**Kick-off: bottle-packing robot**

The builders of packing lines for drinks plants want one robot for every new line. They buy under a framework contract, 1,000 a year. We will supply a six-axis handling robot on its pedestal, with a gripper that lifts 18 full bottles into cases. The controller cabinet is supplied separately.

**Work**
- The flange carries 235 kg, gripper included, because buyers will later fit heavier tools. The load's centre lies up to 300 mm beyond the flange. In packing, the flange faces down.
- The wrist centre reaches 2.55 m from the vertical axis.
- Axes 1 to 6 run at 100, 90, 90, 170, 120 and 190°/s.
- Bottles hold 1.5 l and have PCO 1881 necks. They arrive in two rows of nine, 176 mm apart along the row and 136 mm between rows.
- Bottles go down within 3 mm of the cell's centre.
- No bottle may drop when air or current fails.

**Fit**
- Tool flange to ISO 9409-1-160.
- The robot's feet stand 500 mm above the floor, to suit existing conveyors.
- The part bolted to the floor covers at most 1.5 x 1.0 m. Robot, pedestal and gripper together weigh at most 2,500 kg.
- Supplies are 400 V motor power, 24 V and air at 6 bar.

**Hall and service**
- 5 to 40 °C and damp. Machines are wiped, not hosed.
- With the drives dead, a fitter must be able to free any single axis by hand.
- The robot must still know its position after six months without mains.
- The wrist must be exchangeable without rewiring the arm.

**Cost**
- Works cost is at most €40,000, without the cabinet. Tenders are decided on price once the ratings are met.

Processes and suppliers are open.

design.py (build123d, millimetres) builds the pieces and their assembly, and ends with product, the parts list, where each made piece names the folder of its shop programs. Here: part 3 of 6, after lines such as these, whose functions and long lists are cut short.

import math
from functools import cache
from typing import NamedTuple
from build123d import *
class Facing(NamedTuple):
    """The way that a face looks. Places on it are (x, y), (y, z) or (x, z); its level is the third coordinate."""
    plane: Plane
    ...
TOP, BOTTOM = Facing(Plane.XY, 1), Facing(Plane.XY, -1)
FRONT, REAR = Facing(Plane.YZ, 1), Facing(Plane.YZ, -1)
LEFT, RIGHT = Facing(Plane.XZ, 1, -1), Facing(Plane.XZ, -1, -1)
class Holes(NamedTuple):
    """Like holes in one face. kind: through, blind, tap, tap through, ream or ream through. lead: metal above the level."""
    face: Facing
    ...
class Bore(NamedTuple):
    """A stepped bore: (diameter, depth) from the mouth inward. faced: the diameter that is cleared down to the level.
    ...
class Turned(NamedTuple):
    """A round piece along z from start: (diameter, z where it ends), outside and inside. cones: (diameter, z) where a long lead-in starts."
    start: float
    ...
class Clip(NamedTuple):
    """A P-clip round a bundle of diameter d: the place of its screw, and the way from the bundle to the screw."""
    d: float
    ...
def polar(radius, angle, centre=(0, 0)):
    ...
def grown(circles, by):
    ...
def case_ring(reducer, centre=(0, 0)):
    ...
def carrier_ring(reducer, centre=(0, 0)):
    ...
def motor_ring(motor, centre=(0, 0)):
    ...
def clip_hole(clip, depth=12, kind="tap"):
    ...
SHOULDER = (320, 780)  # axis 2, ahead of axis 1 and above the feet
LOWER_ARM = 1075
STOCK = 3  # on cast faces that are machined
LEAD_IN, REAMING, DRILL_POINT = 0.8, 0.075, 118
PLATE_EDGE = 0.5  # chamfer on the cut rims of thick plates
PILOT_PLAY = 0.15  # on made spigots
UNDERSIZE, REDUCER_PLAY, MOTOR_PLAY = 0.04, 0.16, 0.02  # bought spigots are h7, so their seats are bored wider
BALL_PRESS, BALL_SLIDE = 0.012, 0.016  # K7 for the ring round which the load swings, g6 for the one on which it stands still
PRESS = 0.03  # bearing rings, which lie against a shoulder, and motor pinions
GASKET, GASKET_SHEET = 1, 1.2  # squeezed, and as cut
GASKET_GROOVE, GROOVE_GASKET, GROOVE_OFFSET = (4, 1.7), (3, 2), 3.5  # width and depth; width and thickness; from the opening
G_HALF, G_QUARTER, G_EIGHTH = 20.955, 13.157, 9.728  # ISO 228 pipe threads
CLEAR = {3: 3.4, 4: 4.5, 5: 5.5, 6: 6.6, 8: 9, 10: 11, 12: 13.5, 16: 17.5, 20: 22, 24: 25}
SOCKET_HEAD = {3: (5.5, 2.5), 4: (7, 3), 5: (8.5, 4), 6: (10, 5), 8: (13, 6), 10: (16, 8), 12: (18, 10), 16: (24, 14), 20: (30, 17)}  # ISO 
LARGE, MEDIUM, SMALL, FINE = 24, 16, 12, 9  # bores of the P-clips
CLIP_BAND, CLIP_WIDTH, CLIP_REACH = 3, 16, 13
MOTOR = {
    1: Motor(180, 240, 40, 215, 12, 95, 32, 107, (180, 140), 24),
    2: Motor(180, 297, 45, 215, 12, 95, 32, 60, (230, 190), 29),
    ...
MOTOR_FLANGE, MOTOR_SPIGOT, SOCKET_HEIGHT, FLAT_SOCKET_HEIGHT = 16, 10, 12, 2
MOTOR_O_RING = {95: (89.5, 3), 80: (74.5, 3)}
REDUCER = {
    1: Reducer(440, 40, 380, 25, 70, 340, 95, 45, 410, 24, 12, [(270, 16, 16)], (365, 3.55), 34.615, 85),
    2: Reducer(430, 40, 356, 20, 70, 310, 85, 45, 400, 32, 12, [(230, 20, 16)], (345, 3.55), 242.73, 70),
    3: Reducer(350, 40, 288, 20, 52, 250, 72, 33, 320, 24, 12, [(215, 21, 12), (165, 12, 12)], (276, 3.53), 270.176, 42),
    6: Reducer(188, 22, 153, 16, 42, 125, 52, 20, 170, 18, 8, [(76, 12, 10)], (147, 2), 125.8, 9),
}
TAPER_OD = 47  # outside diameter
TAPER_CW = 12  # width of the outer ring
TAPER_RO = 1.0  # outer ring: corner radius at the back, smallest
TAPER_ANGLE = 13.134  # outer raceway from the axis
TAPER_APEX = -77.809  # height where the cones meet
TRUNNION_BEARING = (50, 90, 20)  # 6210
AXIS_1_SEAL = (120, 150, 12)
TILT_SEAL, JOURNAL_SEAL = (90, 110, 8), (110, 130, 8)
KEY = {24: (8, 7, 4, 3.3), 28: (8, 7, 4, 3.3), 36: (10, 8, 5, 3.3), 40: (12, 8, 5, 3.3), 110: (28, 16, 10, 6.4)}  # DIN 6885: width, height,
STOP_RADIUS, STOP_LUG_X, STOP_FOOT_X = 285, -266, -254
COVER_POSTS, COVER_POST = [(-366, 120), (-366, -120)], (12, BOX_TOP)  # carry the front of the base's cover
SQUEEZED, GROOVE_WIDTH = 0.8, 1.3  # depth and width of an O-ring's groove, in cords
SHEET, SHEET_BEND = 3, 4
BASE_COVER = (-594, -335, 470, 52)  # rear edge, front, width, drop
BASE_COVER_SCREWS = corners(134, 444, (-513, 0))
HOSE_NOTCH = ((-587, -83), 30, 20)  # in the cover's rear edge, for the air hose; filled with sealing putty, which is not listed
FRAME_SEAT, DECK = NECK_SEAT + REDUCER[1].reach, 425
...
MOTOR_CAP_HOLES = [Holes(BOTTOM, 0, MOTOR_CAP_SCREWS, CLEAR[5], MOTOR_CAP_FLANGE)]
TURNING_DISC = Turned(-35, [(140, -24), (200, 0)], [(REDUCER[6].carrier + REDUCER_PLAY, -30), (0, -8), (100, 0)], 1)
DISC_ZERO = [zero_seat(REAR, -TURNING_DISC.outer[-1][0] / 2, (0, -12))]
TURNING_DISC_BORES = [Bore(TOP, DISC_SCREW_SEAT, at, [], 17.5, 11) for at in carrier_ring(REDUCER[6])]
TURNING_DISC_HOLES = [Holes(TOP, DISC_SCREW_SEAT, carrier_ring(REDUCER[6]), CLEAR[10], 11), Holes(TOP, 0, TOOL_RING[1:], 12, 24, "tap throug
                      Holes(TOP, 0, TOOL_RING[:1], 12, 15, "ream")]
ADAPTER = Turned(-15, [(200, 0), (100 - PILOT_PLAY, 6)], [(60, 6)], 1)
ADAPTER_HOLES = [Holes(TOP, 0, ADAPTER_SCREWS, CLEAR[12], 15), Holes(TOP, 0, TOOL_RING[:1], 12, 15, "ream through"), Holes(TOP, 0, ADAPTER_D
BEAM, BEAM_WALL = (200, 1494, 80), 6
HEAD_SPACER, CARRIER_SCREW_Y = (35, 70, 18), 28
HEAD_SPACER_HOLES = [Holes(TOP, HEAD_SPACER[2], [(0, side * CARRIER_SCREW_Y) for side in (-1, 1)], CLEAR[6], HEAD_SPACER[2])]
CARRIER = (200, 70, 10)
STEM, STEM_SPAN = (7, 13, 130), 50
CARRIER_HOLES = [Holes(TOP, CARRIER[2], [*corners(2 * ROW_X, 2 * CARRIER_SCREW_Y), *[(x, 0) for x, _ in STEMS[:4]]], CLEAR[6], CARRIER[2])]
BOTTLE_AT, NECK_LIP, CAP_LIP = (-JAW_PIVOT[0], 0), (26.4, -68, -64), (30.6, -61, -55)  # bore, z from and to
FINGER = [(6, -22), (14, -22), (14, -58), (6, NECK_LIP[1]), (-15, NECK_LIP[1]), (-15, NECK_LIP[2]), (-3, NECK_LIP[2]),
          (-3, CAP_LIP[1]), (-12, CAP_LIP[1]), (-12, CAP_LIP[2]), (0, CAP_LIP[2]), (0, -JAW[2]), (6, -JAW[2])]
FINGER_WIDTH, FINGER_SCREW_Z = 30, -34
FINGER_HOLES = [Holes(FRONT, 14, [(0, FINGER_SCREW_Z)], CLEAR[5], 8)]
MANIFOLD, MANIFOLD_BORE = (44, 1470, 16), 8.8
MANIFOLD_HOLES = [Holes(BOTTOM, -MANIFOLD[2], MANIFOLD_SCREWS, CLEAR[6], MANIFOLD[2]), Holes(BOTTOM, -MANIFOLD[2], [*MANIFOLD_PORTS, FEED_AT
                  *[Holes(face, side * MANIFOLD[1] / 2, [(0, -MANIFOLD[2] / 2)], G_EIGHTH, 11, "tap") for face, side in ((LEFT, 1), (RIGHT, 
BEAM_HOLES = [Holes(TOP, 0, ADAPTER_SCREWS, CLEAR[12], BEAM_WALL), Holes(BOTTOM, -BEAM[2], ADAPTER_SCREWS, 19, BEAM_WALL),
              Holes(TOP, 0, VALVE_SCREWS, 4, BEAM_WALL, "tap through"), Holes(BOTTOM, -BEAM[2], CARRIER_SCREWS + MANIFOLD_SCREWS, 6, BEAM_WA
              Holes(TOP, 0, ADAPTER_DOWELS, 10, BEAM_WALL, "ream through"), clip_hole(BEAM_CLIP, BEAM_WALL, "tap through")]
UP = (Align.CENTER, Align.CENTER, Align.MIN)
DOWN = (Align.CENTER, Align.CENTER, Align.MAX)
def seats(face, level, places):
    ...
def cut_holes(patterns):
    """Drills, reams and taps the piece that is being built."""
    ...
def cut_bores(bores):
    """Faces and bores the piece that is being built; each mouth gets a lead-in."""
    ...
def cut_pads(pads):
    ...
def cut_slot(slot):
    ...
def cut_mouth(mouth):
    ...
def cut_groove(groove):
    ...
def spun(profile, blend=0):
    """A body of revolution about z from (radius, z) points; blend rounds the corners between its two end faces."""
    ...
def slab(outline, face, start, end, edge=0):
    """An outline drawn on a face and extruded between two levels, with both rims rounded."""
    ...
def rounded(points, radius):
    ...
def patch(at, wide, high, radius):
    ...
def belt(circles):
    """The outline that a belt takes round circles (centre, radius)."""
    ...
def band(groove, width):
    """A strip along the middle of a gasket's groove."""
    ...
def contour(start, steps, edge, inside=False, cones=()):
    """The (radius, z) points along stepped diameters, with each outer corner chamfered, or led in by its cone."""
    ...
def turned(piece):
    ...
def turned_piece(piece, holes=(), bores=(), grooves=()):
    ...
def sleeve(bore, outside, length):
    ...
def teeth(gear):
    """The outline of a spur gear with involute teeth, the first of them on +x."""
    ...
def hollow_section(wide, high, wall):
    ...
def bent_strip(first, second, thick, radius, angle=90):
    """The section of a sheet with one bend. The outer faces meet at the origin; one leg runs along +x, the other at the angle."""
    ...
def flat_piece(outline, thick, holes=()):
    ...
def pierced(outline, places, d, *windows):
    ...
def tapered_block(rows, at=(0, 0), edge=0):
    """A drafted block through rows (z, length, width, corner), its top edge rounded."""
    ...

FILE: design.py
BASE_COVER_HOLES = [Holes(BOTTOM, 0, [(BASE_COVER[1] - x, y) for x, y in places], CLEAR[d], SHEET) for places, d in ((BASE_COVER_SCREWS, 6), (COVER_POSTS, 8))]


def make_base_cover():
    rear, front, width, drop = BASE_COVER
    with BuildPart() as cover:
        with BuildSketch(Plane.XZ):
            add(bent_strip(front - rear, drop, SHEET, SHEET_BEND))
        extrude(amount=width / 2, both=True)
        (x, y), *size = HOSE_NOTCH
        add(slab(patch((front - x, y), *size, 6), TOP, -1, SHEET + 1), mode=Mode.SUBTRACT)
        cut_holes(BASE_COVER_HOLES)
    return cover.part


# ================================================================ frame
def column(outline, half, step, edge):
    """The frame's upright; its right side is stepped down to clear the lower arm."""
    with BuildPart() as upright:
        add(slab(rounded(outline, 0), LEFT, -half, half))
        with Locations((0, *step)):
            Box(1000, 2 * half, 200, align=(Align.MIN, Align.MAX, Align.MIN), mode=Mode.SUBTRACT)
        fillet(upright.edges(), edge)
    return upright.part


@cache
def frame_skin():
    with BuildPart() as skin:
        add(spun(TURNTABLE, 6))
        add(column(COLUMN, COLUMN_HALF, COLUMN_STEP, COLUMN_EDGE))
        add(slab(patch((0, 0), *HATCH_LAND), HATCH, -FRAME_WALL, STOCK))
        add(slab(rounded(SHOULDER_WEB, 20), LEFT, *SHOULDER_WEB_Y, 10))
        add(slab(rounded(EDGE_RIB, 6), LEFT, *EDGE_RIB_Y, 4))
        add(slab(rounded(GUSSET, 8), LEFT, *GUSSET_Y, 4))
        add(slab(belt(PLUG_ARCH), LEFT, *PLUG_ARCH_Y, 3))
        with Locations(FRONT.seat(DRAIN_2.level, DRAIN_2.at[0])):
            Cylinder(DRAIN_2_BOSS, 30, align=DOWN)
        with Locations(LEFT.seat(0, SHOULDER)):
            add(spun(SHOULDER_DISC, 12))
        add(slab(patch(SHOULDER, 188, 188, 16), LEFT, 90, MOTOR_2_SEAT + STOCK))
        for angle, side in SHOULDER_STOPS:
            add(slab(rounded([polar(side * back, angle + 90, polar(out, angle, SHOULDER)) for out, back in SHOULDER_STOP[::side]], 6), LEFT, *SHOULDER_STOP_Y, 3))
        size, corner, under = MOTOR_LOBE
        add(slab(patch(MOTOR_1_AT, size, size, corner), TOP, under, MOTOR_1_SEAT + STOCK, 8))
        # shelf and pads for the balancer's ears
        for y, x0, x1, z0, z1 in SHELF_ROWS:
            with BuildSketch(LEFT.sketch(y)):
                add(patch(((x0 + x1) / 2, (z0 + z1) / 2), x1 - x0, z1 - z0, 12))
        loft(ruled=True)
        for y, under in zip(EAR_Y, EAR_PAD_UNDER):
            lean = 0.3 * (EAR_SEAT - under)
            for z, shrink in ((under, lean), (EAR_SEAT - 25, 0), (EAR_SEAT + STOCK, 0)):
                with BuildSketch(Plane.XY.offset(z)):
                    add(patch(((sum(EAR_FOOT) + shrink) / 2, y), EAR_FOOT[1] - EAR_FOOT[0] + 4 - shrink, EAR_THICK + 8, 10))
            loft(ruled=True)
        add(slab(patch((EAR_DOWEL_X, EAR_Y[0]), *EAR_PAD_CORE), TOP, EAR_PAD_UNDER[0] - 10, EAR_SCREW_SEATS[0] - STOCK, 3), mode=Mode.SUBTRACT)
        radius, face, top = STOP_BOSS
        with Locations((STOP_RADIUS, 0, face - STOCK)):
            Cylinder(radius, top - face, align=UP)
        at, length, width, depth = LIFTING_SLOT
        with BuildSketch(LEFT.sketch(COLUMN_HALF)), Locations(at):
            SlotOverall(length, width)
        extrude(amount=depth, mode=Mode.SUBTRACT)
    return skin.part


@cache
def frame_room():
    with BuildPart() as room:
        add(column(COLUMN_ROOM, COLUMN_HALF - FRAME_WALL, (COLUMN_STEP[0] + FRAME_WALL, COLUMN_STEP[1] - FRAME_WALL), 6))
        add(slab(rounded(SHOULDER_WEB_ROOM, 8), LEFT, SHOULDER_WEB_Y[0] + FRAME_WALL + 4, SHOULDER_WEB_Y[1] - FRAME_WALL, 5))
        with Locations(LEFT.seat(0, SHOULDER)):
            Cylinder(232, 194, mode=Mode.SUBTRACT)
        with Locations(FRONT.seat(DRAIN_2.level, DRAIN_2.at[0])):
            Cylinder(DRAIN_2_BOSS + 1, DRAIN_2_WAY.depth, align=DOWN, mode=Mode.SUBTRACT)
        Cylinder(246, DECK - 3, align=UP, mode=Mode.SUBTRACT)
        with Locations((STOP_RADIUS - 3, 0, 0)):
            Cylinder(STOP_BOSS[0] + 1, STOP_BOSS[2], align=UP, mode=Mode.SUBTRACT)
        with Locations((STOP_RADIUS, 0, STOP_BOSS[1] + STOP_SOCKET[1] - STOCK)):
            Cylinder(STOP_SOCKET[0] / 2 - 4, STOP_SOCKET[1] + 10, align=DOWN)
        add(slab(patch((0, HATCH_AT[1]), HATCH_OPENING[0], HATCH_OPENING[1] * HATCH.normal.X, 10), FRONT, 350, 490))
        add(slab(patch(*CABLE_WINDOW, 20), FRONT, COLUMN_REAR - 10, COLUMN_REAR + 30))
        add(spun(GEAR_ROOM_1, 5))
        add(slab(patch(MOTOR_1_AT, *LOBE_ROOM), TOP, *LOBE_ROOM_Z, 5))
        with Locations((*MOTOR_1_AT, CENTRE_GEAR.start - 7)):
            Cylinder(40, 150, align=UP)
        with Locations(LEFT.seat(0, SHOULDER)):
            add(spun(GEAR_ROOM_2, 5))
    return room.part


def make_frame():
    with BuildPart() as frame:
        add(frame_skin())
        add(frame_room(), mode=Mode.SUBTRACT)
        cut_pads(FRAME_PADS)
        cut_bores(FRAME_BORES)
        cut_holes(FRAME_HOLES + FRAME_ZERO + FRAME_TOOLING)
    return frame.part


def make_stop_pin():
    return turned_piece(STOP_PIN, STOP_PIN_HOLES)


def gland_plate_blank():
    return pierced(pierced(patch(CABLE_WINDOW[0], *GLAND_PLATE, 16), GLAND_SCREWS, CLEAR[5]), [GLAND_AT], GROMMET[1])


def make_gland_plate():
    return flat_piece(gland_plate_blank(), SHEET)


def gland_gasket_blank():
    return pierced(patch(CABLE_WINDOW[0], *GLAND_PLATE, 16), GLAND_SCREWS, CLEAR[5], patch(*CABLE_WINDOW, 20))


def make_gland_gasket():
    return flat_piece(gland_gasket_blank(), GLAND_GASKET_SHEET)


LOOP_PLATE_HOLES = [Holes(TOP, LOOP_PLATE_T, [LOOP_CLIP.at], 6, LOOP_PLATE_T, "tap through")]


def loop_plate_blank():
    return pierced(rounded(LOOP_PLATE, 8), LOOP_PLATE_SCREWS, CLEAR[8])


def make_loop_plate():
    return flat_piece(loop_plate_blank(), LOOP_PLATE_T, LOOP_PLATE_HOLES)


# ================================================================ electronics
def on_hatch(places):
    return [(u, v + BRAKE_BOARD_V) for u, v in places]


HATCH_HOLES = [Holes(TOP, SHEET, on_hatch(BRAKE_BOARD_SCREWS), 3, SHEET, "tap through"), Holes(TOP, SHEET, TRAY_SCREWS, CLEAR[3], SHEET),
               Holes(TOP, SHEET, on_hatch([(u, BUTTONS[0][1] + v) for u, v in GUARD_SCREWS]), 3, SHEET, "tap through")]


def hatch_cover_blank():
    return pierced(pierced(patch((0, 0), *HATCH_COVER, 22), HATCH_SCREWS, CLEAR[6]), on_hatch(BUTTONS), BUTTON[2] + 1)


def make_hatch_cover():
    return flat_piece(hatch_cover_blank(), SHEET, HATCH_HOLES)


def hatch_gasket_blank():
    return pierced(patch((0, 0), *HATCH_COVER, 22), HATCH_SCREWS, CLEAR[6], patch((0, 0), *HATCH_OPENING, 12))


def make_hatch_gasket():
    return flat_piece(hatch_gasket_blank(), HATCH_GASKET_SHEET)


def button_membrane_blank():
    return pierced(patch((0, 0), *BUTTON_GUARD, 8), GUARD_SCREWS, CLEAR[3])


def make_button_membrane():
    return flat_piece(button_membrane_blank(), GASKET_SHEET)


def button_guard_blank():
    return pierced(patch((0, 0), *BUTTON_GUARD, 8), GUARD_SCREWS, CLEAR[3], patch((0, 0), *BUTTON_SLOT, 7))


def make_button_guard():
    return flat_piece(button_guard_blank(), SHEET)


TRAY_LEG_FACE = Facing(Plane((0, 0, 0), HATCH.plane.x_dir, HATCH.normal), 1)
TRAY_STANDOFFS = [(MEASURING_BOARD_X + x, y) for x, y in MEASURING_BOARD_SCREWS]
BATTERY_SCREWS = [(BATTERY_X, side * BATTERY_SCREW_SPAN / 2) for side in (-1, 1)]
TRAY_HOLES = [Holes(TOP, TRAY_T, TRAY_STANDOFFS + BATTERY_SCREWS, 3, TRAY_T, "tap through"),
              Holes(TRAY_LEG_FACE, 0, [(u, v - TRAY_V) for u, v in TRAY_SCREWS], 3, TRAY_T, "tap through")]


def make_board_tray():
    with BuildPart() as tray:
        with BuildSketch(Plane.XZ.rotated((0, 0, 180))):
            add(bent_strip(TRAY_SHELF, TRAY_LEG, TRAY_T, TRAY_BEND, 90 + HATCH_LEAN))
        extrude(amount=TRAY_WIDTH / 2, both=True)
        cut_holes(TRAY_HOLES)
    return tray.part


def bare_board(size, screws):
    with BuildPart() as board:
        with BuildSketch():
            Rectangle(*size)
            with Locations(*screws):
                Circle(1.6, mode=Mode.SUBTRACT)
        extrude(amount=BOARD_T)
    return board.part


def make_brake_board():
    return bare_board(BRAKE_BOARD, BRAKE_BOARD_SCREWS)


def make_measuring_board():
    return bare_board(MEASURING_BOARD, MEASURING_BOARD_SCREWS)


# ================================================================ lower arm
def arm_beam(wall=0):
    """The curved box between the two hubs, drafted from the parting and bevelled on the right."""
    slope = math.tan(math.radians(ARM_DRAFT))
    with BuildPart() as beam:
        for z, rear, front, near in ARM_ROWS:
            x0, x1, y0, y1, bevel = rear + wall, front - wall, ARM_FAR + wall, near - wall, ARM_BEVEL - 0.6 * wall
            a, b = slope * (y1 - ARM_PARTING), slope * (ARM_PARTING - y0 - bevel)
            with BuildSketch(Plane.XY.offset(z)) as section:
                Polygon((x1, ARM_PARTING), (x1 - a, y1), (x0 + a, y1), (x0, ARM_PARTING), (x0 + b, y0 + bevel), (x0 + bevel, y0),
                        (x1 - bevel, y0), (x1 - b, y0 + bevel), align=None)
                fillet([v for v in section.vertices() if abs(v.Y - ARM_PARTING) > 1], ARM_EDGE - wall)
        loft()
    return beam.part


def drum(radius, far, near, edge):
    """A round boss along the joint's axis, drafted both ways from the lower arm's parting."""
    slope = math.tan(math.radians(ARM_DRAFT))
    with BuildPart() as boss:
        add(spun([(0, far), (radius - slope * (ARM_PARTING - far), far), (radius, ARM_PARTING), (radius - slope * (near - ARM_PARTING), near), (0, near)]))
        fillet(boss.edges().group_by(Axis.Z)[0], edge)
    return boss.part


def eye_sector(inner, margin):
    """The part of the hub's rim in which the balancer's eye and rod swing."""
    first, last = EYE_SECTOR[0] - margin, EYE_SECTOR[1] + margin
    with BuildSketch() as sector:
        Polygon((0, 0), *[polar(2 * HUB_R, angle) for angle in (first, (first + last) / 2, last)], align=None)
        Circle(HUB_R + 70, mode=Mode.INTERSECT)
        Circle(inner, mode=Mode.SUBTRACT)
        fillet(sector.vertices(), 10)
    return sector.sketch


@cache
def lower_arm_skin():
    with BuildPart() as skin:
        add(arm_beam())
        with Locations(LEFT.seat(0)):
            add(drum(HUB_R, ARM_RIM, HUB_FACE + STOCK, 3))
        with Locations(LEFT.seat(0, ELBOW)):
            add(drum(HEAD_R, ARM_RIM, HEAD_FACE + STOCK, 3))
        with Locations(LEFT.seat(0, EYE_AT)):
            add(drum(EYE_EAR_R, EYE_EAR_FACE - 6, HUB_FACE - 2, 2))
        with Locations(RIGHT.seat(EYE_EAR_FACE - STOCK, EYE_AT)):
            Cone(44, 48, 70, align=UP, mode=Mode.SUBTRACT)
        with Locations(LEFT.seat(HUB_FACE, (0, DAMPER_2_RADIUS))):
            add(tapered_block([(-14, DAMPER_2_PAD + 4, DAMPER_2_PAD + 4, 16), (STOCK, DAMPER_2_PAD, DAMPER_2_PAD, 14)]))
        places, wide, high, proud = ELBOW_LUGS
        with Locations(*seats(LEFT, HEAD_FACE - 10, places)):
            add(tapered_block([(0, wide + 3, high + 3, 8), (6 + proud, wide, high, 7)], edge=3))
        radius, first, sweep, width, foot, height = ELBOW_BEAD
        with BuildSketch(LEFT.sketch(foot)):
            with BuildLine(mode=Mode.PRIVATE) as arc:
                CenterArc(ELBOW, radius, first, sweep)
            SlotArc(arc.edge(), width)
        extrude(amount=-height, taper=40)
    return skin.part

@cache
def lower_arm_room():
    with BuildPart() as room:
        add(arm_beam(ARM_WALL))
        split(bisect_by=Plane.XY.offset(150))
        split(bisect_by=Plane.XY.offset(LOWER_ARM - 90), keep=Keep.BOTTOM)
        for at, radius in (((0, 0), HUB_RECESS), (ELBOW, HEAD_RECESS)):
            with Locations(RIGHT.seat(0, at)):
                Cylinder(radius + 14, 400, align=UP, mode=Mode.SUBTRACT)
        with Locations(LEFT.seat(HUB_FACE, (0, DAMPER_2_RADIUS))):
            Cylinder(*DAMPER_2_BOSS, align=DOWN, mode=Mode.SUBTRACT)
        for at, *size in (((0, DAMPER_2_RADIUS), 500, DAMPER_2_RIB), ((0, HUB_R), 2 * DAMPER_2_RIB, 60)):
            add(slab(patch(at, *size, 6), LEFT, HUB_FACE, HUB_FACE - DAMPER_2_BOSS[1] + 10, 4), mode=Mode.SUBTRACT)
        with Locations(LEFT.seat(HUB_FACE - DAMPER_SEAT[1] + STOCK, (0, DAMPER_2_RADIUS))):
            Cylinder(DAMPER_SEAT[0] / 2 - 4, DAMPER_SEAT[1] + 40, align=UP)
        with BuildSketch(RIGHT.sketch(HUB_WEB - STOCK)) as recess:
            Circle(HUB_RECESS)
            add(eye_sector(EYE_SLOT_R - 13, 5), mode=Mode.SUBTRACT)
            fillet([v for v in recess.vertices() if v.X < 0 and math.hypot(v.X, v.Y) > HUB_RECESS - 1], 12)
        extrude(amount=220)
        with Locations(RIGHT.seat(HEAD_WEB - STOCK, ELBOW)):
            Cylinder(HEAD_RECESS, 175, align=UP)
        wide, high, y = ARM_THROAT
        for z in (HUB_RECESS, LOWER_ARM - HEAD_RECESS):
            add(slab(patch((0, y), wide, high, 25), TOP, z - 35, z + 35))
        add(slab(patch(*ARM_WINDOW, 26), LEFT, -220, -120))
        add(slab(eye_sector(EYE_SLOT_R, 0), LEFT, *EYE_SLOT, 4))
        with Locations(RIGHT.seat(EYE_SLOT[1], EYE_AT)):
            Cylinder(26, EYE_SLOT[1] - EYE_SPACER_SEAT + STOCK, align=UP, mode=Mode.SUBTRACT)
    return room.part


def make_lower_arm():
    with BuildPart() as arm:
        add(lower_arm_skin())
        add(lower_arm_room(), mode=Mode.SUBTRACT)
        cut_bores(LOWER_ARM_BORES)
        cut_holes(LOWER_ARM_HOLES + LOWER_ARM_ZERO + LOWER_ARM_TOOLING)
    return arm.part


BRACKET_CLIP = Clip(LARGE, RIGHT, 0, (LARGE / 2 + CLIP_REACH - BRACKET_AT[0], BRACKET_CLIP_Z), (1, 0, 0))
BRACKET_HOLES = [Holes(BOTTOM, 0, BRACKET_SCREWS, CLEAR[6], BRACKET[3]), clip_hole(BRACKET_CLIP, BRACKET[3], "tap through")]


def make_cable_bracket():
    width, foot, leg, thick, bend = BRACKET
    with BuildPart() as bracket:
        with BuildSketch(Plane.YZ):
            add(bent_strip(foot, leg, thick, bend))
        extrude(amount=width / 2, both=True)
        cut_holes(BRACKET_HOLES)
    return bracket.part


# ================================================================ balancer
@cache
def balancer_skin():
    with BuildPart() as skin:
        with Locations(FRONT.seat(0)):
            add(spun(BARREL, 10))
        radius, distance, length = COLLAR_FLUTE
        with Locations(FRONT.seat(BARREL_REAR - STOCK)), PolarLocations(distance, len(REAR_PLATE_SCREWS)):
            Cylinder(radius, length, align=UP, mode=Mode.SUBTRACT)
        with Locations(LEFT.seat(0), RIGHT.seat(0)):
            add(spun(TRUNNION))
        for (x, z), radius in BARREL_LUGS:
            add(slab(belt([((x, z), radius), ((x, BARREL_R - 20), radius + 2)]), LEFT, -LUG_THICK / 2, LUG_THICK / 2, 3))
    return skin.part


@cache
def balancer_room():
    with BuildPart() as room:
        with Locations(FRONT.seat(0)):
            add(spun(BARREL_ROOM, 5))
    return room.part


def make_balancer_housing():
    journal = TRUNNION_D / 2
    with BuildPart() as housing:
        add(balancer_skin())
        add(balancer_room(), mode=Mode.SUBTRACT)
        with Locations(LEFT.seat(0), RIGHT.seat(0)):
            add(spun([(journal, TRUNNION_SHOULDER), (40, TRUNNION_SHOULDER), (40, TRUNNION_END + 5), (0, TRUNNION_END + 5), (0, TRUNNION_END),
                      (journal - LEAD_IN, TRUNNION_END), (journal, TRUNNION_END - LEAD_IN)]), mode=Mode.SUBTRACT)
        cut_bores(BALANCER_BORES)
        cut_holes([*BALANCER_HOLES, BALANCER_VENTS])
    return housing.part


REAR_PLATE_HOLES = [Holes(TOP, REAR_PLATE[1], [(0, 0)], G_HALF, REAR_PLATE[1], "tap through"),  # takes the jack that pushes the rod out
                    Holes(TOP, REAR_PLATE[1], REAR_PLATE_SCREWS, CLEAR[10], REAR_PLATE[1])]


def rear_plate_blank():
    with BuildSketch() as blank:
        Circle(REAR_PLATE[0] / 2)
    return blank.sketch


def make_rear_plate():
    with BuildPart() as plate:
        extrude(rear_plate_blank(), REAR_PLATE[1])
        chamfer(plate.edges().filter_by(GeomType.CIRCLE), PLATE_EDGE)
        cut_holes(REAR_PLATE_HOLES)
    return plate.part


def make_rod_guide():
    return turned_piece(ROD_GUIDE, ROD_GUIDE_HOLES)


def make_piston():
    return turned_piece(PISTON, PISTON_HOLES)


def make_piston_rod():
    return turned_piece(ROD, ROD_HOLES)


def eye_ball(stud):
    """A ball on a neck; stud: the (radius, z) points from the tip to the neck."""
    throat = (EYE_NECK[0] / 2, -math.sqrt(EYE_BALL ** 2 - EYE_NECK[0] ** 2 / 4))
    with BuildPart() as ball:
        with BuildSketch(Plane.XZ):
            with BuildLine():
                Polyline((0, EYE_BALL), *stud, throat)
                ThreePointArc(throat, (EYE_BALL, 0), (0, EYE_BALL))
            make_face()
        revolve(axis=Axis.Z)
    return ball.part


def make_rod_eye():
    """A ball with two flats on a threaded stud, which points to -z."""
    (neck, reach), (stud, length), (relief, relief_width) = EYE_NECK, EYE_STUD, EYE_RELIEF
    with BuildPart() as eye:
        add(eye_ball([(0, -reach - length), (stud / 2 - 2, -reach - length), (stud / 2, 2 - reach - length), (stud / 2, -reach - relief_width),
                      (relief / 2, -reach - relief_width), (relief / 2, -reach), (neck / 2, -reach)]))
        Box(3 * EYE_BALL, EYE_WIDTH, 3 * reach, mode=Mode.INTERSECT)
        cut_bores(EYE_BORES)
    return eye.part


def make_eye_shaft():
    return turned_piece(EYE_SHAFT)


def make_eye_spacer():
    return turned_piece(EYE_SPACER)


# An ear is drawn about the trunnion, its inner face on y = 0 and its body toward +y, or -y for the right one.
EAR_SOLE = EAR_SEAT - BALANCER_PIVOT[1]


def ear_features(side):
    inner = RIGHT if side > 0 else LEFT
    bores = [Bore(inner, 0, (0, 0), [(TRUNNION_BEARING[1] - BALL_PRESS, 22), (76, 25)])]
    holes = [Holes(BOTTOM, EAR_SOLE, [(x - BALANCER_PIVOT[0], side * EAR_THICK / 2) for x in EAR_SCREW_X], 20, 34, "tap"),
             Holes(BOTTOM, EAR_SOLE, [(EAR_DOWEL_X - BALANCER_PIVOT[0], side * EAR_THICK / 2)], 12, 17, "ream")]
    return bores, holes


@cache
def ear_skin(side):
    lean = math.degrees(math.atan2(EAR_SOLE, sum(EAR_FOOT) / 2 + 8 - BALANCER_PIVOT[0]))
    with BuildPart() as skin:
        for y, radius in ((-STOCK, EAR_R + 2), (EAR_THICK, EAR_R)):
            with BuildSketch(LEFT.sketch(y)):
                add(belt([((0, 0), radius), (polar(260, lean), radius)]))
        loft()
        fillet(skin.edges().group_by(Axis.Y)[-1], 8)
        split(bisect_by=Plane((0, EAR_THICK, EAR_SOLE - STOCK), z_dir=(0, -0.035, 1)))
        with Locations(LEFT.seat(EAR_THICK)):
            Cone(46, 43, 3, align=UP)
        if side < 0:
            mirror(about=Plane.XZ, mode=Mode.REPLACE)
    return skin.part


def bearing_ear(side):
    bores, holes = ear_features(side)
    with BuildPart() as ear:
        add(ear_skin(side))
        split(bisect_by=Plane.XZ, keep=Keep.BOTTOM if side > 0 else Keep.TOP)
        split(bisect_by=Plane.XY.offset(EAR_SOLE))
        cut_bores(bores)
        cut_holes(holes)
    return ear.part


def make_left_ear():
    return bearing_ear(1)


def make_right_ear():
    return bearing_ear(-1)


# ================================================================ arm housing and axis 4
@cache
def arm_housing_skin():
    with BuildPart() as skin:
        with Locations(LEFT.seat(0)):
            add(spun(ELBOW_DRUM, 6))
        for at in DRUM_BOSSES:
            with Locations(LEFT.seat(-112, at)):
                Cylinder(30, 60, align=UP)
        add(slab(belt(grown(CASE_OUTLINE, 8)), FRONT, COVER_REAR, CASE_RIM + 3), mode=Mode.SUBTRACT)
        add(slab(patch((0, 0), 144, 144, 12), LEFT, MOTOR_3_SEAT - 22, MOTOR_3_SEAT + STOCK))
        with Locations(FRONT.seat(0, TUBE_AXIS)):
            add(spun(HOUSING_BARREL, 12))
        add(slab(belt(CASE_BODY), FRONT, CASE_RIM + 10, CASE_FRONT, 10))
        add(slab(belt(CASE_OUTLINE), FRONT, CASE_RIM - STOCK, CASE_STEP, 2))
        add(slab(patch(MOTOR_4_AT, 133, 136, 10), FRONT, CASE_FLOOR, MOTOR_4_SEAT + STOCK))
        add(slab(belt(DAMPER_PAD), LEFT, HOUSING_SEAT - STOCK, -50))
        add(slab(patch(*CASE_LUG, 8), FRONT, CASE_RIM + 4, CASE_STEP - 3, 3))
        # seats of the cable clips
        add(slab(patch((288, 0), 70, 36, 8), TOP, UNDER_CLIP.level, 100))
        add(slab(patch((162, 0), 70, 50, 8), TOP, 292, TOP_CLIP.level, 3))
        add(slab(patch((274, 70), 44, 96, 8), FRONT, CASE_RIM + 4, CASE_STEP - 3))
    return skin.part


@cache
def arm_housing_room():
    radius, rear, top, right, left = DRUM_ROOM
    with BuildPart() as room:
        with BuildSketch(LEFT.sketch(left)) as hollow:
            Circle(radius)
            with Locations((rear, top)):
                Rectangle(400, 400, align=(Align.MIN, Align.MAX), mode=Mode.INTERSECT)
            fillet([v for v in hollow.vertices() if abs(v.Y) > 1], 12)
        extrude(amount=left - right)
        with Locations(LEFT.seat(0)):
            add(spun(GEAR_ROOM_3))
        with Locations(FRONT.seat(0, TUBE_AXIS)):
            add(spun(TUBE_ROOM, 5))
        with Locations(RIGHT.seat(DAMPER_3_BOSS[1], DAMPER_3_AT)):
            Cylinder(DAMPER_3_BOSS[0], 30, align=UP, mode=Mode.SUBTRACT)
        add(slab(belt(grown(CASE_BODY, -CASE_WALL - 0.5)), FRONT, CASE_RIM - 20, CASE_FLOOR, 3))
        add(slab(belt(grown(CASE_OUTLINE, -CASE_RIM_WIDTH)), FRONT, CASE_RIM - 40, CASE_STEP - 12))
        with Locations(FRONT.seat(CASE_FLOOR - 10, MOTOR_4_AT)):
            Cylinder(43, 70, align=UP)
    return room.part


def make_arm_housing():
    with BuildPart() as housing:
        add(arm_housing_skin())
        add(arm_housing_room(), mode=Mode.SUBTRACT)
        add(slab(belt(grown(CASE_OUTLINE, 3)), FRONT, CASE_RIM - 10, CASE_RIM), mode=Mode.SUBTRACT)
        cut_pads(HOUSING_PADS)
        cut_bores(HOUSING_BORES)
        cut_holes(HOUSING_HOLES + HOUSING_ZERO)
    return housing.part


@cache
def gear_cover_casting():
    inside = grown(CASE_OUTLINE, -CASE_RIM_WIDTH)
    with BuildPart() as cover:
        for x, outline in ((COVER_FACE + STOCK, CASE_OUTLINE), (COVER_SHOULDER + 1, grown(CASE_OUTLINE, -1)), (COVER_BOSS - 2, grown(CASE_OUTLINE, -11)), (COVER_REAR - 1, COVER_CROWN)):
            with BuildSketch(FRONT.sketch(x)):
                add(belt(outline))
        loft(ruled=True)
        for x, outline in ((COVER_FACE + 2 * STOCK, inside), (COVER_BOSS + 3, grown(inside, -2)), (COVER_REAR + 12, grown(COVER_CROWN, -4))):
            with BuildSketch(FRONT.sketch(x)):
                add(belt(outline))
        loft(ruled=True, mode=Mode.SUBTRACT)
        for at, radius, height in ((SHAFT_4A_AT, 33, 22), (SHAFT_4B_AT, 33, 22), (TUBE_AXIS, 86, 17)):
            with Locations(FRONT.seat(COVER_REAR + 8, at)):
                Cone(radius + 2, radius, height, align=UP)
        with Locations(FRONT.seat(COVER_BOSS - 11, SHAFT_4B_AT)):  # the seat that no riser feeds is cored
            Cone(20, 22, 20, align=UP, mode=Mode.SUBTRACT)
        with BuildSketch(FRONT.sketch(COVER_REAR - 1)):
            add([rounded(pocket, 4) for pocket in COVER_POCKETS])
        extrude(amount=4, taper=20, mode=Mode.SUBTRACT)
    return cover.part


def make_gear_cover():
    with BuildPart() as cover:
        add(gear_cover_casting())
        split(bisect_by=FRONT.sketch(COVER_FACE), keep=Keep.BOTTOM)
        cut_groove(COVER_GROOVE)
        cut_bores(GEAR_COVER_BORES)
        cut_holes(GEAR_COVER_HOLES)
        cut_slot(GEAR_COVER_SLOT)
    return cover.part


def case_gasket_blank():
    return band(COVER_GROOVE, GROOVE_GASKET[0])


def make_case_gasket():
    return flat_piece(case_gasket_blank(), GROOVE_GASKET[1])


def make_cable_post():
    return turned_piece(CABLE_POST, CABLE_POST_HOLES)


GUIDE_RING_FLARE, GUIDE_RING_EDGE = 14, 4
GUIDE_RING_HOLES = [Holes(TOP, GUIDE_RING[2], GUIDE_RING_SCREWS, CLEAR[6], GUIDE_RING[2])]


def make_guide_ring():
    outside, bore, height = GUIDE_RING
    with BuildPart() as ring:
        add(sleeve(bore, outside, height))
        fillet(ring.edges().group_by(Axis.Z)[-1].sort_by(SortBy.RADIUS)[0], GUIDE_RING_FLARE)
        fillet(ring.edges().group_by(Axis.Z)[-1].sort_by(SortBy.RADIUS)[-1], GUIDE_RING_EDGE)
        cut_holes(GUIDE_RING_HOLES)
    return ring.part


TUBE_NECK = TUBE_END - TUBE_FLANGE[1]
TUBE_SPIGOT = Turned(TUBE_NECK, [(TUBE_FLANGE[0], TUBE_END), (TUBE_PILOT - PILOT_PLAY, TUBE_END + 5)], [], 1)
TUBE_CAST = [(0, -232), (54, -225), (63, -150), (64, -60), (69, -50), (69, 266), (74, 270), (74, 303), (84, 305), (84, 340), (TUBE_R, 350),
             (TUBE_R, TUBE_NECK - 5.5), (108, TUBE_NECK - 2), (108, TUBE_END + 2), (79, TUBE_END + 6), (78, TUBE_END + 7), (0, TUBE_END + 17)]


@cache
def arm_tube_skin():
    with BuildPart() as skin:
        with Locations(FRONT.seat(0)):
            add(spun(TUBE_CAST))
        length, width = TUBE_HATCH
        with Locations(RIGHT.seat(-60, (TUBE_HATCH_X, 0))):
            add(tapered_block([(0, length + 6, width + 6, 44), (-60 - TUBE_HATCH_FACE, length, width, 41)]))
        with Locations(RIGHT.seat(SPACER_SCREW_SEAT.level - STOCK, TUBE_CLIP.at)):
            Cone(TUBE_CLIP_BOSS[0] + 2, TUBE_CLIP_BOSS[0], 10 + STOCK, align=DOWN)
        with BuildSketch(TOP.sketch(TUBE_R - 6)), Locations((TOOL_CLIP.at[0] + 10, 0)):
            SlotOverall(54, 22)
        extrude(amount=TOOL_CLIP.level - TUBE_R + 6)
    return skin.part


@cache
def arm_tube_room():
    with BuildPart() as room:
        with Locations(FRONT.seat(0)):
            add(spun(TUBE_CORE, 10))
        with Locations(RIGHT.seat(TUBE_CLIP_BOSS[1], TUBE_CLIP.at)):
            Cone(TUBE_CLIP_BOSS[0], TUBE_CLIP_BOSS[0] + 2, 10, align=UP, mode=Mode.SUBTRACT)
        add(slab(patch((TUBE_HATCH_X, 0), *TUBE_WINDOW, 29), LEFT, -115, -30))
    return room.part


def key_seat(name):
    """The pocket for a wheel's key in its shaft, on the +x side."""
    gear, bore, length = WHEELS[name]
    width, _, depth, _ = KEY[bore]
    with BuildPart() as pocket:
        with BuildSketch(Plane.YZ.offset(bore / 2 - depth)), Locations((0, (gear.start + gear.end) / 2)):
            SlotOverall(length, width, rotation=90)
        extrude(amount=depth + 1)
    return pocket.part


def make_arm_tube():
    seat_points = contour(TUBE_SEATS.start, TUBE_SEATS.outer, TUBE_SEATS.edge, cones=TUBE_SEATS.cones)[:-2]
    land, land_end = TUBE_SEATS.outer[-1]
    spigot_points = contour(TUBE_SPIGOT.start, TUBE_SPIGOT.outer, TUBE_SPIGOT.edge)
    tip = TUBE_SPIGOT.outer[-1][1]
    with BuildPart() as tube:
        add(arm_tube_skin())
        add(arm_tube_room(), mode=Mode.SUBTRACT)
        with Locations(FRONT.seat(0)):
            add(spun([(0, TUBE_SEATS.start), *seat_points, (land / 2, land_end), (120, land_end), (120, -240), (0, -240)]), mode=Mode.SUBTRACT)
            add(spun([(TUBE_R + 1, TUBE_NECK - 6), (TUBE_R + 1, TUBE_NECK), (TUBE_FLANGE[0] / 2, TUBE_NECK), *spigot_points[2:],
                      (0, tip), (0, tip + 10), (120, tip + 10), (120, TUBE_NECK - 6)]), mode=Mode.SUBTRACT)
            add(key_seat("4C"), mode=Mode.SUBTRACT)
        cut_bores([SPACER_SCREW_SEAT])
        cut_holes(TUBE_HOLES)
    return tube.part


def tube_cover_blank():
    return pierced(patch((0, 0), *TUBE_HATCH, 41), TUBE_HATCH_SCREWS, CLEAR[6])


def make_tube_cover():
    return flat_piece(tube_cover_blank(), SHEET)


def wheel_blank(name):
    gear, bore, _ = WHEELS[name]
    return Turned(gear.start, [(gear.tip, gear.end)], [(bore, gear.end)])


def keyed_wheel(name, holes=()):
    gear, bore, _ = WHEELS[name]
    width, _, _, depth = KEY[bore]
    blank = wheel_blank(name)
    with BuildPart() as wheel:
        with BuildSketch(Plane.XY.offset(gear.start)):
            add(teeth(gear))
            Rectangle(bore / 2 + depth, width, align=(Align.MIN, Align.CENTER), mode=Mode.SUBTRACT)
        extrude(amount=gear.end - gear.start)
        add(spun([(0, gear.start), *contour(gear.start, blank.inner, blank.edge, True), (0, gear.end)]), mode=Mode.SUBTRACT)
        cut_holes(holes)
    return wheel.part


def toothed(blank, gear, wheel=None, holes=()):
    """A turned blank with its teeth, and the key seat for the wheel that it carries."""
    under_teeth = gear.tip / 2 - 2.3 * gear.module
    outer = [(min(r, under_teeth), z) for r, z in contour(blank.start, blank.outer, blank.edge, cones=blank.cones) if r < gear.tip / 2]
    inner = contour(blank.start, blank.inner or [(0, blank.outer[-1][1])], blank.edge, True)
    with BuildPart() as shaft:
        add(spun(outer + inner[::-1]))
        if wheel:
            add(key_seat(wheel), mode=Mode.SUBTRACT)
        with BuildSketch(Plane.XY.offset(gear.start)):
            add(teeth(gear))
            Circle(under_teeth, mode=Mode.SUBTRACT)
        extrude(amount=gear.end - gear.start)
        cut_holes(holes)
    return shaft.part


def make_wheel_4a():
    return keyed_wheel("4A")


def make_wheel_4b():
    return keyed_wheel("4B")


def make_wheel_4c():
    return keyed_wheel("4C", PULLER_HOLES)


def make_shaft_4a():
    return toothed(SHAFT_4A, PINION_4B, "4A")


def make_shaft_4b():
    return toothed(SHAFT_4B, PINION_4C, "4B")


# ================================================================ wrist
def cheek_outline(at_nose, at_waist, at_tail):
    """The outline of a cheek, drawn in by so much."""
    (nose, nose_r), (waist, waist_r), (tail, tail_r) = CHEEK[:3]
    middle = ((waist[0] + 0.4 * at_waist, 0), waist_r - at_waist)
    return belt([(nose, nose_r - at_nose), middle, ((tail[0] + at_tail - 0.4 * at_waist, 0), tail_r - 0.4 * at_waist), middle])


@cache
def wrist_skin():
    with BuildPart() as skin:
        for x, right, left, half, corner in WRIST_ROWS:
            with BuildSketch(FRONT.sketch(x)):
                add(patch(((left + right) / 2, 0), left - right, 2 * half, corner))
        loft()
        with Locations(FRONT.seat(WRIST_FACE - STOCK)):
            Cylinder(TUBE_FLANGE[0] / 2 + 2, 30, align=UP)
        with Locations(*[face.seat(WRIST_DAMPER_SEAT, WRIST_DAMPER_AT) for face in WRIST_STOPS]):
            add(tapered_block(*WRIST_DAMPER_BOSS))
            Box(*WRIST_DAMPER_RELIEF, align=UP, mode=Mode.SUBTRACT)
        add(slab(belt(CHEEK), LEFT, FORK_GAP, CABLE_CHEEK + STOCK, 3))
        add(slab(cheek_outline(*GEAR_RIM), LEFT, GEAR_CHEEK - STOCK, -FORK_GAP, 3))
        with Locations(LEFT.seat(FORK_BOSS), RIGHT.seat(-FORK_BOSS)):
            Cone(FORK_BOSS_R - 4, FORK_BOSS_R + 2, FORK_GAP - FORK_BOSS, align=UP)
    return skin.part


@cache
def wrist_room():
    with BuildPart() as room:
        add(slab(belt(MOTOR_5_ROOM), LEFT, STOCK - FORK_GAP, CABLE_CHEEK + 30))
        add(slab(belt(CHEEK_POCKET), LEFT, CHEEK_FLOOR, CABLE_CHEEK + 35, 2))
        with Locations(LEFT.seat(CHEEK_FLOOR)):
            Cone(SEAL_BOSS[0] + 2, SEAL_BOSS[0], SEAL_BOSS[1] + STOCK - CHEEK_FLOOR, align=UP, mode=Mode.SUBTRACT)
        add(slab(belt(CHEEK_POCKET), LEFT, GEAR_CHEEK - 35, -CHEEK_FLOOR, 2))
        with Locations(FRONT.seat(WRIST_FACE - 35)):
            Cylinder(TUBE_PILOT / 2 - 5, 120, align=UP)
        with Locations(LEFT.seat(0)):
            Cylinder(TILT_SEAL[1] / 2 - 4, 280)
    return room.part

def make_wrist_housing():
    with BuildPart() as housing:
        add(wrist_skin())
        add(wrist_room(), mode=Mode.SUBTRACT)
        split(bisect_by=LEFT.sketch(CABLE_CHEEK))
        split(bisect_by=LEFT.sketch(GEAR_CHEEK), keep=Keep.BOTTOM)
        cut_pads(WRIST_PADS)
        cut_bores(WRIST_BORES)
        cut_mouth(WRIST_MOUTH)
        cut_holes(WRIST_HOLES + WRIST_ZERO)
    return housing.part


def lid_casting(rows, room):
    """A crowned cover of a cheek; its joint face lies on z = 0."""
    with BuildPart() as lid:
        for z, *drawn_in in rows:
            with BuildSketch(Plane.XY.offset(z or -STOCK)):
                add(cheek_outline(*drawn_in))
        loft(ruled=True)
        for z, inset in ((-STOCK, 0), *room):
            with BuildSketch(Plane.XY.offset(z)):
                add(belt(grown(CHEEK_POCKET, -inset)))
        loft(ruled=True, mode=Mode.SUBTRACT)
    return lid.part


def gear_lid_casting():
    at, *cone = GEAR_LID_RELIEF
    with BuildPart() as lid:
        add(lid_casting(GEAR_LID_ROWS, GEAR_LID_ROOM))
        with Locations(at):
            Cone(*cone, align=UP, mode=Mode.SUBTRACT)
    return lid.part


def make_gear_lid():
    with BuildPart() as lid:
        add(gear_lid_casting())
        split(bisect_by=Plane.XY)
        cut_groove(GEAR_LID_GROOVE)
        cut_bores(GEAR_LID_BORES)
        cut_holes(GEAR_LID_HOLES)
        cut_slot(GEAR_LID_SLOT)
    return lid.part


def gear_lid_gasket_blank():
    return band(GEAR_LID_GROOVE, GROOVE_GASKET[0])


def make_gear_lid_gasket():
    return flat_piece(gear_lid_gasket_blank(), GROOVE_GASKET[1])


def make_cable_lid():
    with BuildPart() as lid:
        add(lid_casting(CABLE_LID_ROWS, CABLE_LID_ROOM))
        split(bisect_by=Plane.XY)
        cut_bores(LID_BORES)
        cut_holes(LID_HOLES)
    return lid.part


def cheek_gasket_blank():
    return pierced(belt(CHEEK), CHEEK_SCREWS, CLEAR[6], belt(CHEEK_POCKET))


def make_cheek_gasket():
    return flat_piece(cheek_gasket_blank(), GASKET_SHEET)


@cache
def tilt_skin():
    with BuildPart() as skin:
        add(slab(patch((0, 0), TILT_SIZE, TILT_SIZE, 26), FRONT, TILT_REAR - STOCK, 74, 2))
        with Locations(FRONT.seat(0)):
            add(spun(TILT_BELL, 4))
        with Locations(LEFT.seat(0)):
            Cylinder(49.5, 2 * (TILT_SIDE + STOCK))
        add(slab(patch((HAND_CLIP.at[0] - 8, 0), 36, 22, 5), TOP, HAND_CLIP.level, -72))
        add(slab(patch(TILT_PLUG.at[0], 22, 22, 8), TOP, 70, TILT_PLUG.level + STOCK))
    return skin.part


@cache
def tilt_room():
    with BuildPart() as room:
        add(slab(patch((0, 0), TILT_ROOM, TILT_ROOM, 12), FRONT, TILT_REAR - 40, MOTOR_6_SEAT - STOCK))
        with Locations(FRONT.seat(0)):
            add(spun(TILT_BELL_ROOM, 3))
    return room.part


def make_tilt_housing():
    with BuildPart() as housing:
        add(tilt_skin())
        add(tilt_room(), mode=Mode.SUBTRACT)
        cut_pads(TILT_PADS)
        cut_bores(TILT_BORES)
        cut_mouth(TILT_MOUTH)
        cut_holes(TILT_HOLES + TILT_ZERO)
    return housing.part


def motor_hood_casting():
    (_, mouth, corner), (height, crown, _) = MOTOR_CAP_ROWS
    wall = MOTOR_CAP_WALL
    with BuildPart() as hood:
        add(tapered_block([(-STOCK, TILT_SIZE, TILT_SIZE, 26), (MOTOR_CAP_FLANGE, TILT_SIZE - 1, TILT_SIZE - 1, 26)]))
        add(tapered_block([(0, mouth, mouth, corner), (height, crown, crown, corner)], edge=10))
        add(tapered_block([(-STOCK, mouth - 2 * wall, mouth - 2 * wall, corner - wall), (height - wall, crown - 2 * wall, crown - 2 * wall, corner - wall)], edge=6), mode=Mode.SUBTRACT)
    return hood.part


def make_motor_hood():
    with BuildPart() as hood:
        add(motor_hood_casting())
        split(bisect_by=Plane.XY)
        cut_holes(MOTOR_CAP_HOLES)
    return hood.part


def hood_gasket_blank():
    return pierced(patch((0, 0), TILT_SIZE, TILT_SIZE, 26), MOTOR_CAP_SCREWS, CLEAR[5], patch((0, 0), TILT_ROOM, TILT_ROOM, 12))


def make_hood_gasket():
    return flat_piece(hood_gasket_blank(), GASKET_SHEET)


def make_wheel_5a():
    return keyed_wheel("5A")


def make_wheel_5b():
    return keyed_wheel("5B")


def make_tilt_wheel():
    return toothed(TILT_WHEEL, WHEEL_5C, holes=TILT_WHEEL_HOLES)


def make_shaft_5a():
    return toothed(SHAFT_5A, PINION_5B, "5A")


def make_shaft_5b():
    return toothed(SHAFT_5B, PINION_5C, "5B")


def make_pinion_5():
    return toothed(MOTOR_PINION_5, PINION_5A)


def make_tilt_journal():
    return turned_piece(TILT_JOURNAL, TILT_JOURNAL_HOLES)


def make_turning_disc():
    return turned_piece(TURNING_DISC, TURNING_DISC_HOLES + DISC_ZERO, TURNING_DISC_BORES)


# ================================================================ gripper
def make_adapter():
    return turned_piece(ADAPTER, ADAPTER_HOLES)


def make_beam():
    width, length, height = BEAM
    with BuildPart() as beam:
        with BuildSketch(Plane.XZ), Locations((0, -height / 2)):
            add(hollow_section(width, height, BEAM_WALL))
        extrude(amount=length / 2, both=True)
        cut_holes(BEAM_HOLES)
    return beam.part


def beam_cap_blank():
    return patch((0, 0), BEAM[0], BEAM[2], 2 * BEAM_WALL)


def make_beam_cap():
    return flat_piece(beam_cap_blank(), SHEET)


def make_manifold():
    width, length, height = MANIFOLD
    with BuildPart() as manifold:
        with BuildSketch(Plane.XZ), Locations((0, -height / 2)):
            Rectangle(width, height)
            Circle(MANIFOLD_BORE / 2, mode=Mode.SUBTRACT)
        extrude(amount=length / 2, both=True)
        cut_holes(MANIFOLD_HOLES)
    return manifold.part


def make_head_carrier():
    with BuildPart() as carrier:
        Box(*CARRIER, align=UP)
        cut_holes(CARRIER_HOLES)
    return carrier.part


def make_head_spacer():
    with BuildPart() as spacer:
        Box(*HEAD_SPACER, align=UP)
        cut_holes(HEAD_SPACER_HOLES)
    return spacer.part


def make_stem():
    return sleeve(*STEM)


def make_finger():
    with BuildPart() as finger:
        with BuildSketch(Plane.XZ):
            add(rounded(FINGER, 0))
        extrude(amount=FINGER_WIDTH / 2, both=True)
        for bore, low, high in (NECK_LIP, CAP_LIP):
            with Locations((*BOTTLE_AT, low)):
                Cylinder(bore / 2, high - low, align=UP, mode=Mode.SUBTRACT)
        cut_holes(FINGER_HOLES)
    return finger.part


# ================================================================ bought units
def motor_section(motor):
    """A square whose corners are cut back to let the screws pass."""
    across = motor.pcd - SOCKET_HEAD[motor.screw][0] - 3
    with BuildSketch() as section:
        Rectangle(motor.size, motor.size)
        Rectangle(across, across, rotation=45, mode=Mode.INTERSECT)
        fillet(section.vertices(), 8)
    return section.sketch


def motor_rooms(motor):
    """Radius of the rotor and of the brake; z where the rotor ends, the brake begins and the housing ends."""
    end = motor.length - motor.cap
    return round(0.26 * motor.size), round(0.36 * motor.size), end - 52, end - 36, end


def o_ring_groove(pilot, cord):
    return sleeve(pilot - 2 * SQUEEZED * cord, pilot + 1, GROOVE_WIDTH * cord)


def add_sockets(axis):
    """Round sockets for power and resolver; the two motors inside the wrist have flat ones."""
    motor = MOTOR[axis]
    for z, d in zip(motor.sockets, (26, 16)):
        with Locations(FRONT.seat(motor.size / 2, (0, z))):
            if axis < 5:
                Cylinder(d / 2, SOCKET_HEIGHT, align=UP)
            else:
                Box(18, 13, FLAT_SOCKET_HEIGHT, align=UP)


def make_motor_stator(axis):
    motor = MOTOR[axis]
    rotor_r, brake_r, rotor_end, brake_start, end = motor_rooms(motor)
    shaft_r, cord = motor.shaft / 2 + 0.03, MOTOR_O_RING[motor.pilot][1]
    with BuildPart() as stator:
        with BuildSketch():
            RectangleRounded(motor.size, motor.size, 12)
        extrude(amount=MOTOR_FLANGE)
        extrude(motor_section(motor), end)
        add(turned(Turned(-MOTOR_SPIGOT, [(motor.pilot - UNDERSIZE, 1)])))
        with Locations((0, 0, -MOTOR_SPIGOT / 2 - 0.65 * cord)):
            add(o_ring_groove(motor.pilot, cord), mode=Mode.SUBTRACT)
        add(spun([(0, -MOTOR_SPIGOT), (shaft_r, -MOTOR_SPIGOT), (shaft_r, 24), (rotor_r + 1, 24), (rotor_r + 1, rotor_end), (shaft_r, rotor_end),
                  (shaft_r, brake_start), (brake_r, brake_start), (brake_r, end), (0, end)]), mode=Mode.SUBTRACT)
        cut_holes([Holes(TOP, MOTOR_FLANGE, motor_ring(motor), CLEAR[motor.screw], MOTOR_FLANGE)])
        if motor.sockets[0] < end:
            add_sockets(axis)
    return stator.part


def make_motor_rotor(axis):
    """Motors 1 and 4 come with their pinions; the shaft of motor 5 is bored for its pinion."""
    motor, pinion = MOTOR[axis], {1: PINION_1, 4: PINION_4A}.get(axis)
    rotor_r, _, rotor_end, _, end = motor_rooms(motor)
    with BuildPart() as rotor:
        add(turned(Turned(-motor.shaft_length, [(motor.shaft, 24.1), (2 * rotor_r, rotor_end - 0.1), (motor.shaft, end + 14)])))
        if pinion:
            add(toothed(Turned(pinion.start, [(pinion.tip, pinion.end)]), pinion))
        if axis == 5:
            with Locations((0, 0, -motor.shaft_length)):
                Cylinder(PINION_5_SHANK[0] / 2, PINION_5_SHANK[1] + 2, align=UP, mode=Mode.SUBTRACT)
    return rotor.part


def make_motor_brake(axis):
    _, brake_r, _, start, end = motor_rooms(MOTOR[axis])
    return turned(Turned(start, [(2 * brake_r, end - 14), (2 * brake_r - 12, end - 6), (2 * brake_r - 2, end)], [(MOTOR[axis].shaft + 1, end)]))


def make_motor_resolver(axis):
    end = motor_rooms(MOTOR[axis])[-1]
    return turned(Turned(end, [(52, end + 15)], [(MOTOR[axis].shaft + 1, end + 15)]))


def make_motor_cap(axis):
    motor = MOTOR[axis]
    _, brake_r, _, _, end = motor_rooms(motor)
    with BuildPart() as cap:
        with BuildSketch(Plane.XY.offset(end)):
            add(motor_section(motor))
        extrude(amount=motor.cap)
        fillet(cap.edges().group_by(Axis.Z)[-1], 7)
        chamfer(cap.edges().group_by(Axis.Z)[0], 1.5)
        with Locations((0, 0, end)):
            Cylinder(brake_r, motor.cap - 5, align=UP, mode=Mode.SUBTRACT)
        if motor.sockets[0] > end:
            add_sockets(axis)
    return cap.part


def main_bearing_line(reducer, play):
    """Where case and carrier meet: the lands of the two angular contact bearings, and the pin ring between them."""
    land, ring = reducer.carrier / 2 + play, reducer.carrier / 2 - 10 + play
    return [(land, -reducer.pilot_length), (land, play), (ring, play), (ring, reducer.flange - play), (land, reducer.flange - play), (land, reducer.body)]


def make_reducer_case(axis):
    unit = REDUCER[axis]
    pilot, cord = unit.pilot - UNDERSIZE, unit.o_ring[1]
    with BuildPart() as case:
        add(spun(contour(-unit.pilot_length, [(pilot, 0), (unit.d, unit.flange), (pilot, unit.body)], 1) + main_bearing_line(unit, 0.03)[::-1]))
        with Locations((0, 0, -unit.pilot_length / 2 - 0.65 * cord)):
            add(o_ring_groove(unit.pilot, cord), mode=Mode.SUBTRACT)
        cut_holes([Holes(TOP, unit.flange, case_ring(unit), CLEAR[unit.screw], unit.flange)])
    return case.part


def carrier_holes(unit):
    return Holes(TOP, unit.reach, carrier_ring(unit), unit.rings[0][2], 29, "tap through")


def input_gear_d(unit):
    return round(unit.carrier / 9)


def make_reducer_carrier(axis):
    unit = REDUCER[axis]
    radius, spur = (unit.carrier - UNDERSIZE) / 2, unit.back / 3
    bore = 160 if axis == 1 else input_gear_d(unit) + 1
    spur_r = min((radius - 8 - bore / 2) / 2, 2 * bore)
    with BuildPart() as carrier:
        add(spun([(0, -unit.back), (radius, -unit.back), *main_bearing_line(unit, -UNDERSIZE / 2)[1:-1], (radius, unit.reach - 1), (radius - 1, unit.reach), (0, unit.reach)]))
        with Locations((0, 0, -unit.back)):
            Cylinder(radius - 5, spur, align=UP, mode=Mode.SUBTRACT)
            with PolarLocations(bore / 2 + spur_r + 0.2, 3):  # the spur gears on the three crankshafts
                Cylinder(spur_r, spur, align=UP)
            Cylinder(bore / 2, unit.back + 5, align=UP, mode=Mode.SUBTRACT)
        if axis == 1:
            Hole(AXIS_1_SEAL[0] / 2 + 3)
            with Locations((0, 0, -15)):  # the track of the centre gear's bearing
                Cylinder(bore / 2 + 6, 10, mode=Mode.SUBTRACT)
        cut_holes([carrier_holes(unit)])
    return carrier.part


def make_centre_gear():
    return toothed(CENTRE_GEAR_BLANK, CENTRE_GEAR)


MOTOR_TO_REDUCER = {2: MOTOR_2_SEAT - DISC_SEAT, 3: MOTOR_3_SEAT - HOUSING_SEAT, 6: TILT_FACE - MOTOR_6_SEAT}


def make_input_gear(axis):
    """The reducer's pinion, pressed on the motor's shaft; drawn in the motor's frame."""
    motor, d = MOTOR[axis], input_gear_d(REDUCER[axis])
    return turned(Turned(-MOTOR_TO_REDUCER[axis], [(d, -motor.shaft_length - 8), (motor.shaft + 14, -MOTOR_SPIGOT - 1)],
                         [(0, -motor.shaft_length), (motor.shaft - PRESS, -MOTOR_SPIGOT - 1)]))


def make_taper_outer_ring():
    slope = math.tan(math.radians(TAPER_ANGLE))
    with BuildPart() as ring:
        Cylinder(TAPER_OD / 2, TAPER_CW, align=(Align.CENTER, Align.CENTER, Align.MIN))
        fillet(ring.edges().filter_by(GeomType.CIRCLE).sort_by(Axis.Z)[0], TAPER_RO)
        Cone(0.04 - TAPER_APEX * slope, 0.04 + (TAPER_CW - TAPER_APEX) * slope, TAPER_CW, align=(Align.CENTER, Align.CENTER, Align.MIN), mode=Mode.SUBTRACT)
    return ring.part
